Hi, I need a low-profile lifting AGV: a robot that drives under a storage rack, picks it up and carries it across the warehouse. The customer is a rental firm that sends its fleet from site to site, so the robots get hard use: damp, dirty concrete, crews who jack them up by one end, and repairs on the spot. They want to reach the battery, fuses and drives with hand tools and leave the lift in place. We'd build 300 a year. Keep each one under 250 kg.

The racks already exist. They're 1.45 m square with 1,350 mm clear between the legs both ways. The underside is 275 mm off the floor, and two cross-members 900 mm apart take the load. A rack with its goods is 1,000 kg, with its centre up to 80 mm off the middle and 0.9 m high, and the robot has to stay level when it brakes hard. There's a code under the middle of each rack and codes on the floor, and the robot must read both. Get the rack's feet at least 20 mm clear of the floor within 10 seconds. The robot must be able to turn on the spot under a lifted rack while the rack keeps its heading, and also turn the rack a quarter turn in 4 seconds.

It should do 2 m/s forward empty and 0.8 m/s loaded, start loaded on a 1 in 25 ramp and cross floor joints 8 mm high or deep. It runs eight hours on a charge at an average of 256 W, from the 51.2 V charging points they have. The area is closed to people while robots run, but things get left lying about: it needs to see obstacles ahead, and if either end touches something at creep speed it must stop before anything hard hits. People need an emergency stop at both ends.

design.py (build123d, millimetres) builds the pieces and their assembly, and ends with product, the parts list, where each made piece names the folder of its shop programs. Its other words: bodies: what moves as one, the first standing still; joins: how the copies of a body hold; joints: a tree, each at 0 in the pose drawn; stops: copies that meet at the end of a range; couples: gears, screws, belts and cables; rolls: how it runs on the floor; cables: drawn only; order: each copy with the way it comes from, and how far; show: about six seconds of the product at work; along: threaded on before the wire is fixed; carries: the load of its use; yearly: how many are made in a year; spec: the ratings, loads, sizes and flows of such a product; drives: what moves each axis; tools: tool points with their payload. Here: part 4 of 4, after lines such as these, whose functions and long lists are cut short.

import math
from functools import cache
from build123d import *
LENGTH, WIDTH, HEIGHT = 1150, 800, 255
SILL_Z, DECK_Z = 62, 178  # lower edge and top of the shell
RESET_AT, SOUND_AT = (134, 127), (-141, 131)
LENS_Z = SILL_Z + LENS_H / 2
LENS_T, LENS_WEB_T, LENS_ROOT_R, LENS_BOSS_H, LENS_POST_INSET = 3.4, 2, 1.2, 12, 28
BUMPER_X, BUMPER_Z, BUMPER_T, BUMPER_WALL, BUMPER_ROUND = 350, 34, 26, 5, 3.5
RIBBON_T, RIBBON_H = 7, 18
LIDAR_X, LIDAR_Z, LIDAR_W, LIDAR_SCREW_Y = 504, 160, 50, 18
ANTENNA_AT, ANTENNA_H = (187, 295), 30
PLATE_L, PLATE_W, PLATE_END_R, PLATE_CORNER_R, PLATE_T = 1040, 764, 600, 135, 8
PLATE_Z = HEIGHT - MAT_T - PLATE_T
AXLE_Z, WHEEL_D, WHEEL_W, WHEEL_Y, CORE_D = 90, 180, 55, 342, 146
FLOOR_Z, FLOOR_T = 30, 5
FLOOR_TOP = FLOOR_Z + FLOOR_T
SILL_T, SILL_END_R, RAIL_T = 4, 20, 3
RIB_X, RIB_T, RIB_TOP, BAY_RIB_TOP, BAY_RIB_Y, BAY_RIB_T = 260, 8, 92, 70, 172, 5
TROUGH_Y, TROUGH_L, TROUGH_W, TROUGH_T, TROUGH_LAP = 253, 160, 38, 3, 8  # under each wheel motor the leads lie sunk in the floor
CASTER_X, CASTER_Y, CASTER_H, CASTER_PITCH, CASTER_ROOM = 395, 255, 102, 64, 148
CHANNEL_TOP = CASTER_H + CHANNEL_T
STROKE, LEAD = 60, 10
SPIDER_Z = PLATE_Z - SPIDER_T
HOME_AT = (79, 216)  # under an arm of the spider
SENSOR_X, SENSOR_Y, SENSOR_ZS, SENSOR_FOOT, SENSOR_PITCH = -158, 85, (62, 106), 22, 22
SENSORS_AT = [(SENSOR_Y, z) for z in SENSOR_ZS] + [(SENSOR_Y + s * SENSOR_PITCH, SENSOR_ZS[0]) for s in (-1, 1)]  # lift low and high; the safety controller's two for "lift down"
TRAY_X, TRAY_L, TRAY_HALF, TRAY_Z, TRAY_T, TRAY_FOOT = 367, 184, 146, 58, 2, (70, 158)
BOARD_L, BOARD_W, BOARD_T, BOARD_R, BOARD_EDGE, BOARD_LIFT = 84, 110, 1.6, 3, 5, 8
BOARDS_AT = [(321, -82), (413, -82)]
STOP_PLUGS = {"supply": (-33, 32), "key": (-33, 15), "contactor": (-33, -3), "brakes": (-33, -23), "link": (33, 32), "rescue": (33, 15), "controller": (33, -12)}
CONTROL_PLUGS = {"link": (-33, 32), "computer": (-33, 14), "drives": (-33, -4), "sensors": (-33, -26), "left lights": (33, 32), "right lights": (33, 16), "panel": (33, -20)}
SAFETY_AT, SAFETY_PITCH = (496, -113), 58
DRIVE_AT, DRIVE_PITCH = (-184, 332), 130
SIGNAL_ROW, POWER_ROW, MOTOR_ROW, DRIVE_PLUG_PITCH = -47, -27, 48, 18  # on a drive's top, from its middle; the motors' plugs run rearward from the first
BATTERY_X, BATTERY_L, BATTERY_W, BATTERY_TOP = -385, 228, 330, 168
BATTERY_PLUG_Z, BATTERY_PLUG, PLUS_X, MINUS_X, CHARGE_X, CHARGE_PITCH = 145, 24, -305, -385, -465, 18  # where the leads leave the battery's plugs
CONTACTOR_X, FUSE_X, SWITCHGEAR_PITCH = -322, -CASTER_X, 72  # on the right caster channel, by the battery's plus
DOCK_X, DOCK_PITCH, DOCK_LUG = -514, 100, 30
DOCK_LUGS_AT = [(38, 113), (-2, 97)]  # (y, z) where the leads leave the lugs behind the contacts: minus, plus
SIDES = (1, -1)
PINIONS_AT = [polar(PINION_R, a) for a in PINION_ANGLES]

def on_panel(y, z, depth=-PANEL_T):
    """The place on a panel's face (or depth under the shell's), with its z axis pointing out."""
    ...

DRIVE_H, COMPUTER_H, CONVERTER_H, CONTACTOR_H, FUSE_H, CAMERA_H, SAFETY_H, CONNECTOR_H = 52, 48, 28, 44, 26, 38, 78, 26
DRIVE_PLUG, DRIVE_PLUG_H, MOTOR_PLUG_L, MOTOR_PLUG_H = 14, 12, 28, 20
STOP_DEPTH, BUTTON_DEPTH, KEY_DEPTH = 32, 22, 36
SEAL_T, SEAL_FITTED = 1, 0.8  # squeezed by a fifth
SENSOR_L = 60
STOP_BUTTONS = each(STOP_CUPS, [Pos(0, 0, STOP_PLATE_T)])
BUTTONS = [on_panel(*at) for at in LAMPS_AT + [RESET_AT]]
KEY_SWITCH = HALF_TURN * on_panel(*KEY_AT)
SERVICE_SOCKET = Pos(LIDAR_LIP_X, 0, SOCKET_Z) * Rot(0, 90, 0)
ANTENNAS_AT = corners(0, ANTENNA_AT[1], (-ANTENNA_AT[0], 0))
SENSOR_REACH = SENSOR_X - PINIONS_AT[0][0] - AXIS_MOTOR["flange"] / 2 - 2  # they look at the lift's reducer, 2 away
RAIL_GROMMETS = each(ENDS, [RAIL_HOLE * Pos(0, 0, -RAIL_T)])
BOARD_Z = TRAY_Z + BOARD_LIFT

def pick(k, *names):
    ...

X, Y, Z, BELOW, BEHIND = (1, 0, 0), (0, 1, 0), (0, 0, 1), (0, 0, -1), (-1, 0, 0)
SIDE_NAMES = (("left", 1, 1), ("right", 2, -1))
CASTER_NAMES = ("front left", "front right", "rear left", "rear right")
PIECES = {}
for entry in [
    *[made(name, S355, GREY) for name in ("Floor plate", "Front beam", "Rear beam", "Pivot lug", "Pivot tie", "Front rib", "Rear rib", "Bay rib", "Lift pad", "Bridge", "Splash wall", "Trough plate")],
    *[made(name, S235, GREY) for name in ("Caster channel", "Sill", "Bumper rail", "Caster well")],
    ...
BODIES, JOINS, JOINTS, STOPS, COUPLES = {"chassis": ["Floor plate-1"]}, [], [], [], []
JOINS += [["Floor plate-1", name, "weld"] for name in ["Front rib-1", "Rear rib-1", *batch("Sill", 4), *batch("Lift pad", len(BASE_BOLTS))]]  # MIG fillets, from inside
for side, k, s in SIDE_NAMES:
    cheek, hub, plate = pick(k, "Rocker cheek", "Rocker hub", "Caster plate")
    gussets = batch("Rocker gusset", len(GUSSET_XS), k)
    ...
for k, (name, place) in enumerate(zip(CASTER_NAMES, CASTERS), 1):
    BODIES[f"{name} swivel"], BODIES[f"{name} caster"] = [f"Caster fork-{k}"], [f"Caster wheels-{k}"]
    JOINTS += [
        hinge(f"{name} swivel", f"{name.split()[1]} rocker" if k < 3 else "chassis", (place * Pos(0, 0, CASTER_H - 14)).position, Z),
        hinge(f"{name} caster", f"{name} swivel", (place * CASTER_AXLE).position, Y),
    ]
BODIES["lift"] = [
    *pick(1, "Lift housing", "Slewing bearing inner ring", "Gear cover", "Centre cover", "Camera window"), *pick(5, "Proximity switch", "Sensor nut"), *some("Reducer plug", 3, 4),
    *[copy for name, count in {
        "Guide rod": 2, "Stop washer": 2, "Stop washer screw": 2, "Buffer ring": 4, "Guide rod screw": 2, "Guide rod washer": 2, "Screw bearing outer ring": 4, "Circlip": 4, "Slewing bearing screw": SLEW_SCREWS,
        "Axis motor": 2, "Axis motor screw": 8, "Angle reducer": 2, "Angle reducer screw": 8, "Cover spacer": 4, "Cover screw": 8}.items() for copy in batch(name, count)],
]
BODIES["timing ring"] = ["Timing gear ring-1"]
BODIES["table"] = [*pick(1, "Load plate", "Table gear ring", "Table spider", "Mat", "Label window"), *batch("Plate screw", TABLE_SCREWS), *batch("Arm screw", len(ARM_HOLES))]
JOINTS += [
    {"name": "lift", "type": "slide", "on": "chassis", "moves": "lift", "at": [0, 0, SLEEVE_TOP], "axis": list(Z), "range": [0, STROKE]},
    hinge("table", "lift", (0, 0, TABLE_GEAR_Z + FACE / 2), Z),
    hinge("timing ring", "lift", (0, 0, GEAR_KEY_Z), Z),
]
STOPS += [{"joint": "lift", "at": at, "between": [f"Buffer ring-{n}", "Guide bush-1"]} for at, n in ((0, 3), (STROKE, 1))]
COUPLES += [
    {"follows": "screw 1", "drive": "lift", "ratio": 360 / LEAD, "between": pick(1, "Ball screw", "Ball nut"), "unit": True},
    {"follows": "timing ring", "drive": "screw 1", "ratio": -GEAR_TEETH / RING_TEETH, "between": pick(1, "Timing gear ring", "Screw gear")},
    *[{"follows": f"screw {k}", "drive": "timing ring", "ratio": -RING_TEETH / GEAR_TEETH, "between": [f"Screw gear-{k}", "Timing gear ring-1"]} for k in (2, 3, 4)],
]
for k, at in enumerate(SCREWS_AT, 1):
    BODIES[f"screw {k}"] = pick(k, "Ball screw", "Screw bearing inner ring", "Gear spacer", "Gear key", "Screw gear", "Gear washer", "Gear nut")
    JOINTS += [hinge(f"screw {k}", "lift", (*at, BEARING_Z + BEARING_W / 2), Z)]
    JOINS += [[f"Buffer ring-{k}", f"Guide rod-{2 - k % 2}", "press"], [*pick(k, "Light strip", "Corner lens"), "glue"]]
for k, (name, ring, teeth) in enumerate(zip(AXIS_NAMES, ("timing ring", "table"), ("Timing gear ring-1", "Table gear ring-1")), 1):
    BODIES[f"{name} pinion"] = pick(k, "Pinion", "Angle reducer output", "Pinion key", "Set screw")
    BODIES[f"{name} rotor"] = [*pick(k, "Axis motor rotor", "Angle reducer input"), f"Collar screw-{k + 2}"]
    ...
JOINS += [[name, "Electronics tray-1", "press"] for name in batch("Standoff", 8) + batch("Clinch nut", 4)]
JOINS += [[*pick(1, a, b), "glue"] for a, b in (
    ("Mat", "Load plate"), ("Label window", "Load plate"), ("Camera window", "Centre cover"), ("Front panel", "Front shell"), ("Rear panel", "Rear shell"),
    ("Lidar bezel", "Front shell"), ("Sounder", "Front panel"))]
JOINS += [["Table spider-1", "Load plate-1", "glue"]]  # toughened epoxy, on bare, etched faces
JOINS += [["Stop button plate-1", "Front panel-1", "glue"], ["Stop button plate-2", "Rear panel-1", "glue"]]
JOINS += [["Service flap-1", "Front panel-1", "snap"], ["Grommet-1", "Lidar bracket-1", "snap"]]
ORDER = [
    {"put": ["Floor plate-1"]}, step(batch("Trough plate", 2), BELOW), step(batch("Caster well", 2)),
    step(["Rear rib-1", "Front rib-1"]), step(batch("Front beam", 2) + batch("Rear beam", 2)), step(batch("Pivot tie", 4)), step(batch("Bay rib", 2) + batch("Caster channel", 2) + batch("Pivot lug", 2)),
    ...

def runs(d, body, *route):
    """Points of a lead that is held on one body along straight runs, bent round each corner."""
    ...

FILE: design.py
def cable(d, colour, *route, riding=()):
    """A lead on the chassis. riding: a moving body and the lead's route on it; between the two routes it flexes freely."""
    return {"d": d, "finish": f"{colour} rubber", "through": (runs(d, *riding) if riding else []) + runs(d, "chassis", *route)}


def riser(board, plugs, name, z, shift=0):
    """From a plug on a board straight up to the height z."""
    x, y = board[0] + plugs[name][0], board[1] + plugs[name][1] + shift
    return [(x, y, BOARD_Z + BOARD_T), (x, y, z)]


def stop_plug(name, z):
    return riser(BOARDS_AT[0], STOP_PLUGS, name, z)


def control_plug(name, z, shift=0):
    return riser(BOARDS_AT[1], CONTROL_PLUGS, name, z, shift)


def safety_plug(x, y, z):
    """From one of the safety controller's two terminal rows straight up to the height z."""
    return [(SAFETY_AT[0] + x, SAFETY_AT[1] + y, height) for height in (FLOOR_TOP + SAFETY_H + 6, z)]


def drive_plug(row, side, k, z):
    """From the height z straight down into an upright plug of a servo drive; k counts outward."""
    return [(DRIVE_AT[0] + row, side * (DRIVE_AT[1] + (k - 1.5) * DRIVE_PLUG_PITCH), height) for height in (z, FLOOR_TOP + DRIVE_H + DRIVE_PLUG_H)]


def motor_plug(side, k, start):
    """From y = start, level through the rear beam's grommet and over the drive, into an angled plug; k counts rearward."""
    return [(DRIVE_AT[0] + MOTOR_ROW - k * DRIVE_PLUG_PITCH, side * y, FLOOR_TOP + DRIVE_H + MOTOR_PLUG_H - 7) for y in (start, DRIVE_AT[1] - MOTOR_PLUG_L / 2)]


def fore_aft(d, colour, y, front, z, *rear):
    """A lead from the front bay to the rear: over the front rib, then on the floor beside the lift and through the trough under the wheel motor,
    which leaves the rocker free to come out. At the rear rib it rises to the height z."""
    over, low, edge = RIB_TOP + 8, FLOOR_TOP + d / 2, TROUGH_L / 2 - 2
    trough = [(edge, y, low), (edge - 18, y, low - FLOOR_T), (18 - edge, y, low - FLOOR_T), (-edge, y, low)]
    return cable(d, colour, *front, (front[-1][0], y, over), (RIB_X - 22, y, over), (RIB_X - 22, y, low), *trough, (RISE_X, y, low), (RISE_X, y, z), *rear)


def to_ribbon(end, lead):
    return [tuple((RAIL_GROMMETS[end] * Pos(0, 0, z)).position) for z in (-lead, RAIL_T + BUMPER_T - BUMPER_WALL - RIBBON_T)]


def to_light(x, s):
    return [(x, s * 352, 92), (x, s * 383, 92), (x, s * 383, STRIP_TOP)]


def service_loop(x, z):
    """From the shell connector's hood forward over the left drive, and back along the rear shell's wall."""
    return [(x, CASTER_Y + 22, z), (x, 318, z), (-130, 318, z), (-130, 360, z), (-420, 360, z)]


def along_shell(z):
    """Bonded to the inside of the rear shell's end, behind its posts, from left to right."""
    return mirrored((-474, 288, z), (-518, 170, z), (-533, 85, z))


def tail(place, depth, lead=25, aside=0):
    return [tuple((place * Pos(aside, 0, -z)).position) for z in (depth - SEAL_FITTED, depth + lead)]


def mirrored(*half):
    return [*half, *[(x, -y, z) for x, y, z in half[::-1]]]


COMPUTER_TOP, CONVERTER_TOP = TRAY_Z + COMPUTER_H + 4, TRAY_Z + CONVERTER_H + 6
CONTACTOR_Z, FUSE_Z, STRIP_TOP = CHANNEL_TOP + CONTACTOR_H + 4.5, CHANNEL_TOP + FUSE_H + 4.5, LENS_Z + LENS_WEB_T / 2 + 4
RISE_X, OVER_RIB, CONNECTOR_X = -RIB_X + 7, CHANNEL_TOP + 10, CONTACTOR_X + 22  # where leads climb the rear rib, and the connector's front
MOTOR_PLUG_X, POWER_PLUG_Y, ENCODER_PLUG_Y = PINIONS_AT[1][0] - 43, PINIONS_AT[1][1] + 171, PINIONS_AT[1][1] + 201  # the table motor's; the lift motor's lie opposite
SENSOR_TAIL = SENSOR_X - SENSOR_REACH + SENSOR_L
PLUG_Y, PLUG_FACE = (BATTERY_W + BATTERY_PLUG) / 2, BATTERY_W / 2 + BATTERY_PLUG  # on the battery
KEY_TAIL, REAR_STOP_TAIL = tail(KEY_SWITCH, KEY_DEPTH, 30)[::-1], tail(STOP_BUTTONS[1], STOP_DEPTH, 28)[::-1]

# Rails and what hangs on them
# 51.2 V, 80 A: battery, main fuse, contactor, right servo drive (16 mm2), left servo drive (10 mm2); the minus returns the other way round.
#   The charging contacts (40 A, 16 mm2) plug into the battery's left side; its BMS keeps them dead until the robot has docked.
# 51.2 V, 10 A: control fuse, key switch, then the converter and the drives' key inputs (1.5 mm2). These charge the drives before the contactor
#   closes, and keep their logic, CAN and encoders alive through every stop.
# 24 V, 8 A: the converter; it supplies the computer (with lidar and cameras) and the stop board.
# 24 V, 1 A each: the safety controller, and the control board with its 3.3 V, both fed by the stop board.
# Left drive: left wheel motor (26 A, 60 A peak) and table motor (18 A). Right drive: right wheel motor and lift motor (18 A).
#   Each motor has a power cable with its brake's pair, and an encoder cable.
# Safety controller, inputs: both stop buttons (two channels, with test pulses), both ribbon switches, the lidar's field and fault outputs,
#   two "lift down" switches, both wheel encoders as the drives repeat them, the reset button (one contact; it acts when let go), and the stop board's feedback loop.
#   Outputs: quick stop and two channels of torque off to each drive, the stop board's two relays, the lidar's field choice, the reset lamp.
# Stop board: two force-guided relays in series feed the contactor's coil and the brake supply. Their break contacts and the contactor's mirror
#   contact form the feedback loop. It also frees the wheel brakes for pushing, with torque held off: by the key at "push", or by 24 V at the service socket.
# A stop is of category 1: the motors brake at 1.5 m/s2 empty and 1 m/s2 loaded, and torque, contactor and brakes drop at standstill, or after 1.7 s.
# The robot counts as empty only while both "lift down" switches see the lift within 10 of its lowest place. A rack is picked up from 20, and a load
#   is only carried raised. A switch that is off, that differs from the other, or that does not change in a lift cycle means loaded.
# Speeds that the controller allows: 2.3 m/s empty (2.2 m to stop, lidar field 2.4 m) and 1 m/s loaded (0.7 m, field 0.9 m).
#   In reverse or with the field muted it allows 0.1 m/s: 2 to trip the bumper, 5 in 50 ms of response and 5 of braking make 12. The bumper leads
#   all hard parts by 13 to 15 at the ends and 12 at 60 degrees round the corners. While reset is held the robot may creep away from a bumper that is pressed.
#   The flanks have no bumper: the robot works in an area closed to people, and turns on the spot only where fleet control keeps its circle free.
# Control board: CAN to the drives, the battery and the computer; inputs of the switches for lift low, lift high and table, and of four buttons; outputs to lights and sounder.
# Leads are tied to the cable posts, the ribs and bonded mounts on the floor; the lift's are tied at half stroke, with 15 of slack. Ties and that slack are left out
CABLES = [
    cable(8, "red", (PLUS_X, -PLUG_Y, BATTERY_PLUG_Z), (FUSE_X, -PLUG_Y, BATTERY_PLUG_Z), (FUSE_X, -231, FUSE_Z)),  # battery to main fuse
    cable(8, "red", (FUSE_X, -279, FUSE_Z), (FUSE_X, -325, FUSE_Z), (CONTACTOR_X, -325, CONTACTOR_Z), (CONTACTOR_X, -276, CONTACTOR_Z)),  # main fuse to contactor
    cable(8, "red", (CONTACTOR_X + 6, -240, CONTACTOR_Z), (-282, -240, CONTACTOR_Z), (-282, -341, 160), *drive_plug(POWER_ROW, -1, 2, 160)),  # contactor to right drive
    cable(8, "black", (MINUS_X, PLUG_FACE, 140), (MINUS_X, 359, 135), *drive_plug(POWER_ROW, 1, 3, 135)),  # battery's minus to left drive
    cable(7, "red", *mirrored(*drive_plug(POWER_ROW, 1, 1, 142)[::-1], (-232, 272, 136), (-234, 246, 87), (-256, 190, 87))),  # plus on to the left drive
    cable(7, "black", *mirrored(*drive_plug(POWER_ROW, 1, 0, 138)[::-1], (-221, 262, 138), (-224, 254, 77), (-256, 175, 77))),  # minus on to the right drive
    cable(8, "purple", *mirrored(*drive_plug(SIGNAL_ROW, 1, 0, 128)[::-1], (-243, 266, 124), (-243, 232, 97), (-256, 195, 97))),  # CAN, key input, brake and safety lines between the drives
    cable(4, "purple", (MINUS_X + 12, PLUG_FACE, 140), (MINUS_X + 12, 341, 135), *drive_plug(SIGNAL_ROW, 1, 2, 125)),  # CAN to the battery's BMS
    *[cable(8, colour, (DOCK_X - 3, y, low), (DOCK_X - 3, 55, low), (-507, 95, low + 8), (-507, 135, high), (-507, PLUG_Y, high), (CHARGE_X, PLUG_Y, high))
      for colour, (y, low), s in zip(("black", "red"), DOCK_LUGS_AT, SIDES) for high in [BATTERY_PLUG_Z + s * CHARGE_PITCH / 2]],  # charging, round the battery's corner
    cable(4, "red", (FUSE_X + 4, -CASTER_Y, FUSE_Z), (-365, -CASTER_Y, FUSE_Z), (-365, -215, 122), (-298, -215, 122), (-280, -230, 124),
          *mirrored((RISE_X - 2, -230, 124), (RISE_X - 2, -230, 66)), (CONNECTOR_X, 233, 128)),  # control fuse to the key, ahead of the battery
    cable(4, "red", (CONTACTOR_X, CASTER_Y + 28, 128), (CONTACTOR_X, 323, 128), *drive_plug(SIGNAL_ROW, 1, 1, 122)),  # key to the drives

    # the rear shell's leads, to their connector; no lead of the chassis lies over them or behind them
    cable(5, "red", *service_loop(CONTACTOR_X + 8, 152), (KEY_TAIL[0][0], 300, 152), (*KEY_TAIL[0][:2], 152), *KEY_TAIL),
    cable(5, "yellow", *service_loop(CONTACTOR_X, 158), *along_shell(158)[:4], (-519, -160, 158), (-500, -186, 158), (*REAR_STOP_TAIL[0][:2], 158), *REAR_STOP_TAIL),
    cable(3, "black", *service_loop(CONTACTOR_X - 8, 163), *along_shell(163), (-415, -364, 163), (-ANTENNA_AT[0], -364, 163), (*ANTENNAS_AT[1], 152), (*ANTENNAS_AT[1], DECK_Z - 12)),
    cable(3, "black", (CONTACTOR_X + 15, 272, 152), (-270, 272, 152), (-215, 295, 152), (*ANTENNAS_AT[0], 152), (*ANTENNAS_AT[0], DECK_Z - 12)),

    # along the left side
    fore_aft(4, "black", 236.5, [(315, -2, CONVERTER_TOP), (315, -2, 135), (267, -2, 135), (267, 150, 120)], OVER_RIB, (-275, 236.5, OVER_RIB), (-300, 207, 122), (-355, 207, 145), (-355, PLUG_FACE, 145)),  # converter's minus
    fore_aft(4, "red", 241.5, [(315, 12, CONVERTER_TOP), (315, 12, 135), (271.5, 12, 135), (271.5, 150, 120)], OVER_RIB, (CONNECTOR_X, 241.5, OVER_RIB)),  # key to converter
    fore_aft(3, "red", 246, [*stop_plug("key", 120), (276, -30, 120), (276, 150, 120)], OVER_RIB, (CONNECTOR_X, 246, OVER_RIB)),  # key at "push"
    *[fore_aft(3, "black", y, [(322, at, COMPUTER_TOP), (322, at, 128), (x, at, 128), (x, 150, 120)], OVER_RIB, (CONNECTOR_X, y, OVER_RIB)) for x, y, at in ((280, 250, 56), (284, 254, 120))],  # antennas
    fore_aft(5, "yellow", 259, [*safety_plug(12, 38, 147), (450, -75, 147), (450, -20, 100), (450, 152, 100), (288.5, 152, 100)], OVER_RIB, (CONNECTOR_X, 259, OVER_RIB)),  # rear stop button
    fore_aft(4, "yellow", 264, [*safety_plug(-12, 44, 140), (457, -69, 140), (457, -20, 100), (457, 158, 100), (293.5, 158, 100)], OVER_RIB, (-276, 264, OVER_RIB), (-294, 306, 121), (-452, 306, 121), (-480, 230, 80), (-504.5, 150, 70), *to_ribbon(1, 37)),
    fore_aft(3, "white", 268.5, [*control_plug("left lights", 108, -2), (446, 164, 108), (298, 164, 108)], OVER_RIB, (-271, 268.5, OVER_RIB), (-282, 312, OVER_RIB - 3), (-292, 335, 115), *to_light(-292, 1)),

    # along the right side
    fore_aft(4, "yellow", -236.5, [*stop_plug("contactor", 120), (272, -120, 120), (272, -160, 116)], OVER_RIB, (CONTACTOR_X + 23, -236.5, OVER_RIB)),  # coil and mirror contact
    fore_aft(3, "white", -241, [*control_plug("right lights", 124, 2), (277, -150, 124)], OVER_RIB, (-280, -241, OVER_RIB), (-280, -312, OVER_RIB), (-292, -335, 115), *to_light(-292, -1)),
    fore_aft(5, "grey", -246, [*stop_plug("brakes", 112), (282, -160, 112)], 151, *drive_plug(SIGNAL_ROW, -1, 3, 151)),  # brakes
    fore_aft(5, "purple", -252, [*control_plug("drives", 114), (288, -165, 114)], 144, *drive_plug(SIGNAL_ROW, -1, 2, 144)),  # CAN
    fore_aft(6, "yellow", -258, [*safety_plug(-12, -42, 140), (400, -155, 140), (294.5, -160, 130)], 137, *drive_plug(SIGNAL_ROW, -1, 1, 137)),  # quick stop, torque off, encoders

    # in the front bay
    cable(5, "grey", (419, 14, CONVERTER_TOP), (419, 14, 130), (419, 54, 130), (419, 54, COMPUTER_TOP)),  # 24 V to the computer
    cable(5, "grey", *stop_plug("supply", 114), (419, -4, 114), (419, -4, CONVERTER_TOP)),
    cable(3.5, "grey", *stop_plug("link", 100), *control_plug("link", 100)[::-1]),
    cable(4, "purple", *control_plug("computer", 144), (410, 70, 144), (410, 70, COMPUTER_TOP)),
    cable(6, "yellow", *stop_plug("controller", 140), *safety_plug(-12, 22, 140)[::-1]),
    cable(4, "yellow", *safety_plug(-12, 33, 133), (*to_ribbon(0, 15)[0][:2], 133), *to_ribbon(0, 15)),
    cable(4, "yellow", (LIDAR_X + 4, -LIDAR_W / 2, 167), *safety_plug(12, 45, 167)[::-1]),  # lidar's fields
    cable(5, "green", (LIDAR_X - LIDAR_W / 2, 0, 167), (432, 0, 167), (415, 110, 150), (415, 110, COMPUTER_TOP)),
    cable(5, "green", *tail(SERVICE_SOCKET, BUTTON_DEPTH, 80, -2), (415, 90, 140), (415, 90, COMPUTER_TOP)),
    cable(3, "red", *tail(SERVICE_SOCKET, BUTTON_DEPTH, 80, 2.5), *stop_plug("rescue", 128)[::-1]),
    *[cable(3, "white", *control_plug(f"{side} lights", 102, 2 * s), (438, s * 30 - 58, 102), (438, s * 169, 92), (322, s * 169, 92), (322, s * 212, 92), (292, s * 225, 92), (292, s * 300, 92), (292, s * 300, 37), (292, s * 352, 37), *to_light(292, s)) for side, _, s in SIDE_NAMES],

    # the front shell's leads, each in a service loop
    cable(5, "yellow", *tail(STOP_BUTTONS[0], STOP_DEPTH, 30), (400, 186, 160), (345, 186, 160), (345, -35, 160), *safety_plug(12, 12, 160)[::-1]),
    cable(3, "yellow", *tail(BUTTONS[4], BUTTON_DEPTH), (400, 176, 166), (345, 176, 166), (345, -35, 166), *safety_plug(12, 4, 166)[::-1]),  # reset
    *[cable(3, "grey", *lead, (450, -215, z), (330, -215, z), (330, -180, z), (446, -150, z), *control_plug("panel", z, 3 * k - 6)[::-1])
      for k, lead in enumerate([tail(place, BUTTON_DEPTH, 15) for place in BUTTONS[3::-1]] + [tail(on_panel(*SOUND_AT, 0.09), 12, 12)]) for z in [150 + 4 * k]],

    # through the lift
    *[cable(4, "black", (SENSOR_TAIL, SENSOR_Y, z), (-98, SENSOR_Y, z), (-60, y, z + 7), (x, y, z + 7), (x, lane, 100), (272, lane, 100), *control_plug("sensors", 100, shift)[::-1])
      for z, x, y, lane, shift in zip(SENSOR_ZS, (140, 134), (69, 72), (-135, -141), (4, 0))],
    *[cable(4, "yellow", (SENSOR_TAIL, *at), (-98, *at), (-60, y, at[1]), (x, y, at[1]), (x, lane, 95), (400, lane, 95), (400, lane, 133), *safety_plug(-12, lane - SAFETY_AT[1], 133)[::-1])
      for at, x, y, lane in zip(SENSORS_AT[2:], (146, 152), (63, 76), (-141, -135))],  # "lift down", two channels
    cable(4, "black", (128, -112, 120), (128, -147, 120), (200, -147, 100), (272, -147, 100), *control_plug("sensors", 100, -4)[::-1], riding=("lift", (*HOME_AT, SPIDER_Z - 2 - SENSOR_L), (*HOME_AT, 154), (144, HOME_AT[1], 154), (144, 200, 154))),
    cable(5, "green", (12, 30, 136), (12, 66, 136), (108, 66, 136), (108, 144, 128), (248, 144, 106), (280, 130, 100), (303, 130, 100)),  # rack camera
    cable(5, "green", (-22, 30, 100), (-22, 58, 100), (100, 58, 100), (100, 144, 66), (160, 148, 70), (246, 146, 99), (278, 122, 99), (303, 122, 99)),  # floor camera
    cable(9, "orange", (-110, 155, AXLE_Z), (-143, 155, AXLE_Z), (-143, 222, AXLE_Z), *motor_plug(1, 0, 258), riding=("left rocker", (-53, 155, AXLE_Z), (-58, 155, AXLE_Z))),  # left wheel motor
    cable(6, "green", (-120, 134, 66), (-143, 134, 66), (-143, 228, 66), *motor_plug(1, 1, 266), riding=("left rocker", (-53, 121, AXLE_Z), (-58, 121, AXLE_Z))),
    cable(9, "orange", (-104, -226, 90), *motor_plug(-1, 0, 258), riding=("right rocker", (-53, -155, AXLE_Z), (-86, -155, AXLE_Z), (-86, -186, AXLE_Z))),  # right wheel motor
    cable(6, "green", (-112, -205, 72), (-140, -238, 80), *motor_plug(-1, 1, 266), riding=("right rocker", (-53, -121, AXLE_Z), (-104, -121, AXLE_Z), (-104, -143, 86))),
    cable(8, "orange", (70, 84.5, 122), (-62, 84.5, 122), (-143, 154, 102), (-143, 224, 102), *motor_plug(1, 2, 256), riding=("lift", (MOTOR_PLUG_X, POWER_PLUG_Y, 82), (MOTOR_PLUG_X - 5, POWER_PLUG_Y, 82))),  # table motor
    cable(6, "green", (70, 85.5, 106), (-30, 85.5, 106), (-75, 108, 79), (-143, 154, 79), (-143, 218, 79), (-172, 236, 84), *motor_plug(1, 3, 262), riding=("lift", (MOTOR_PLUG_X, ENCODER_PLUG_Y, 82), (MOTOR_PLUG_X - 5, ENCODER_PLUG_Y, 82))),
    cable(8, "orange", (-131, -204, 112), (-131, -226, 112), *motor_plug(-1, 2, 258), riding=("lift", (-MOTOR_PLUG_X, -POWER_PLUG_Y, 82), (-131, -POWER_PLUG_Y, 82), (-131, -106, 82))),  # lift motor
    cable(6, "green", (-146, -204, 112), (-146, -222, 112), *motor_plug(-1, 3, 252), riding=("lift", (-MOTOR_PLUG_X, -ENCODER_PLUG_Y, 82), (-146, -ENCODER_PLUG_Y, 82), (-146, -129, 82))),
]

product = {
    "name": "Low-profile lifting AGV, 1000 kg mobile robot",
    "yearly": 300,
    "pieces": PIECES,
    "bodies": BODIES,
    "joins": JOINS,
    "joints": JOINTS,
    "stops": STOPS,
    "couples": COUPLES,
    "rolls": {"along": list(X), "wheels": [["left wheel", "Tyre-1"], ["right wheel", "Tyre-2"], *[[f"{name} caster", f"Caster wheels-{k}"] for k, name in enumerate(CASTER_NAMES, 1)]]},
    "drives": [
        *[{"joint": f"{side} wheel", "by": pick(k, "Wheel motor", "Wheel motor rotor"), "rated": 48, "peak": 110, "speed": 1500, "brake": True} for side, k, _ in SIDE_NAMES],
        {"joint": "lift", "by": pick(1, "Axis motor", "Axis motor rotor"), "rated": 20000, "peak": 30000, "speed": 8.5, "brake": True},  # the drive's current limits: motor and gearing could give 50 kN
        {"joint": "table", "by": pick(2, "Axis motor", "Axis motor rotor"), "rated": 340, "peak": 600, "speed": 90, "brake": True},  # the peak is limited to what the angle reducer bears
    ],
    "tools": [{"on": "Load plate-1", "at": [0, 0, PLATE_Z + PLATE_T], "payload_kg": 1000}],
    "carries": [{"on": ["Load plate-1"], "newtons": 9810}],
    "cables": CABLES,
    "order": ORDER,
    "show": [
        {"move": {"roll": 500}, "seconds": 1.5},
        {"move": {"lift": STROKE}, "seconds": 1.5},
        {"move": {"table": 90}, "seconds": 1.2},
        {"move": {"roll": 0}, "seconds": 1.5},
        {"move": {"lift": 0}, "seconds": 1},
        {"move": {"table": 0}, "seconds": 1},
    ],
    "spec": {"size": [LENGTH, WIDTH, HEIGHT], "grams": 210000, "volts": 51.2, "watts": 256, "run_hours": 8},
}
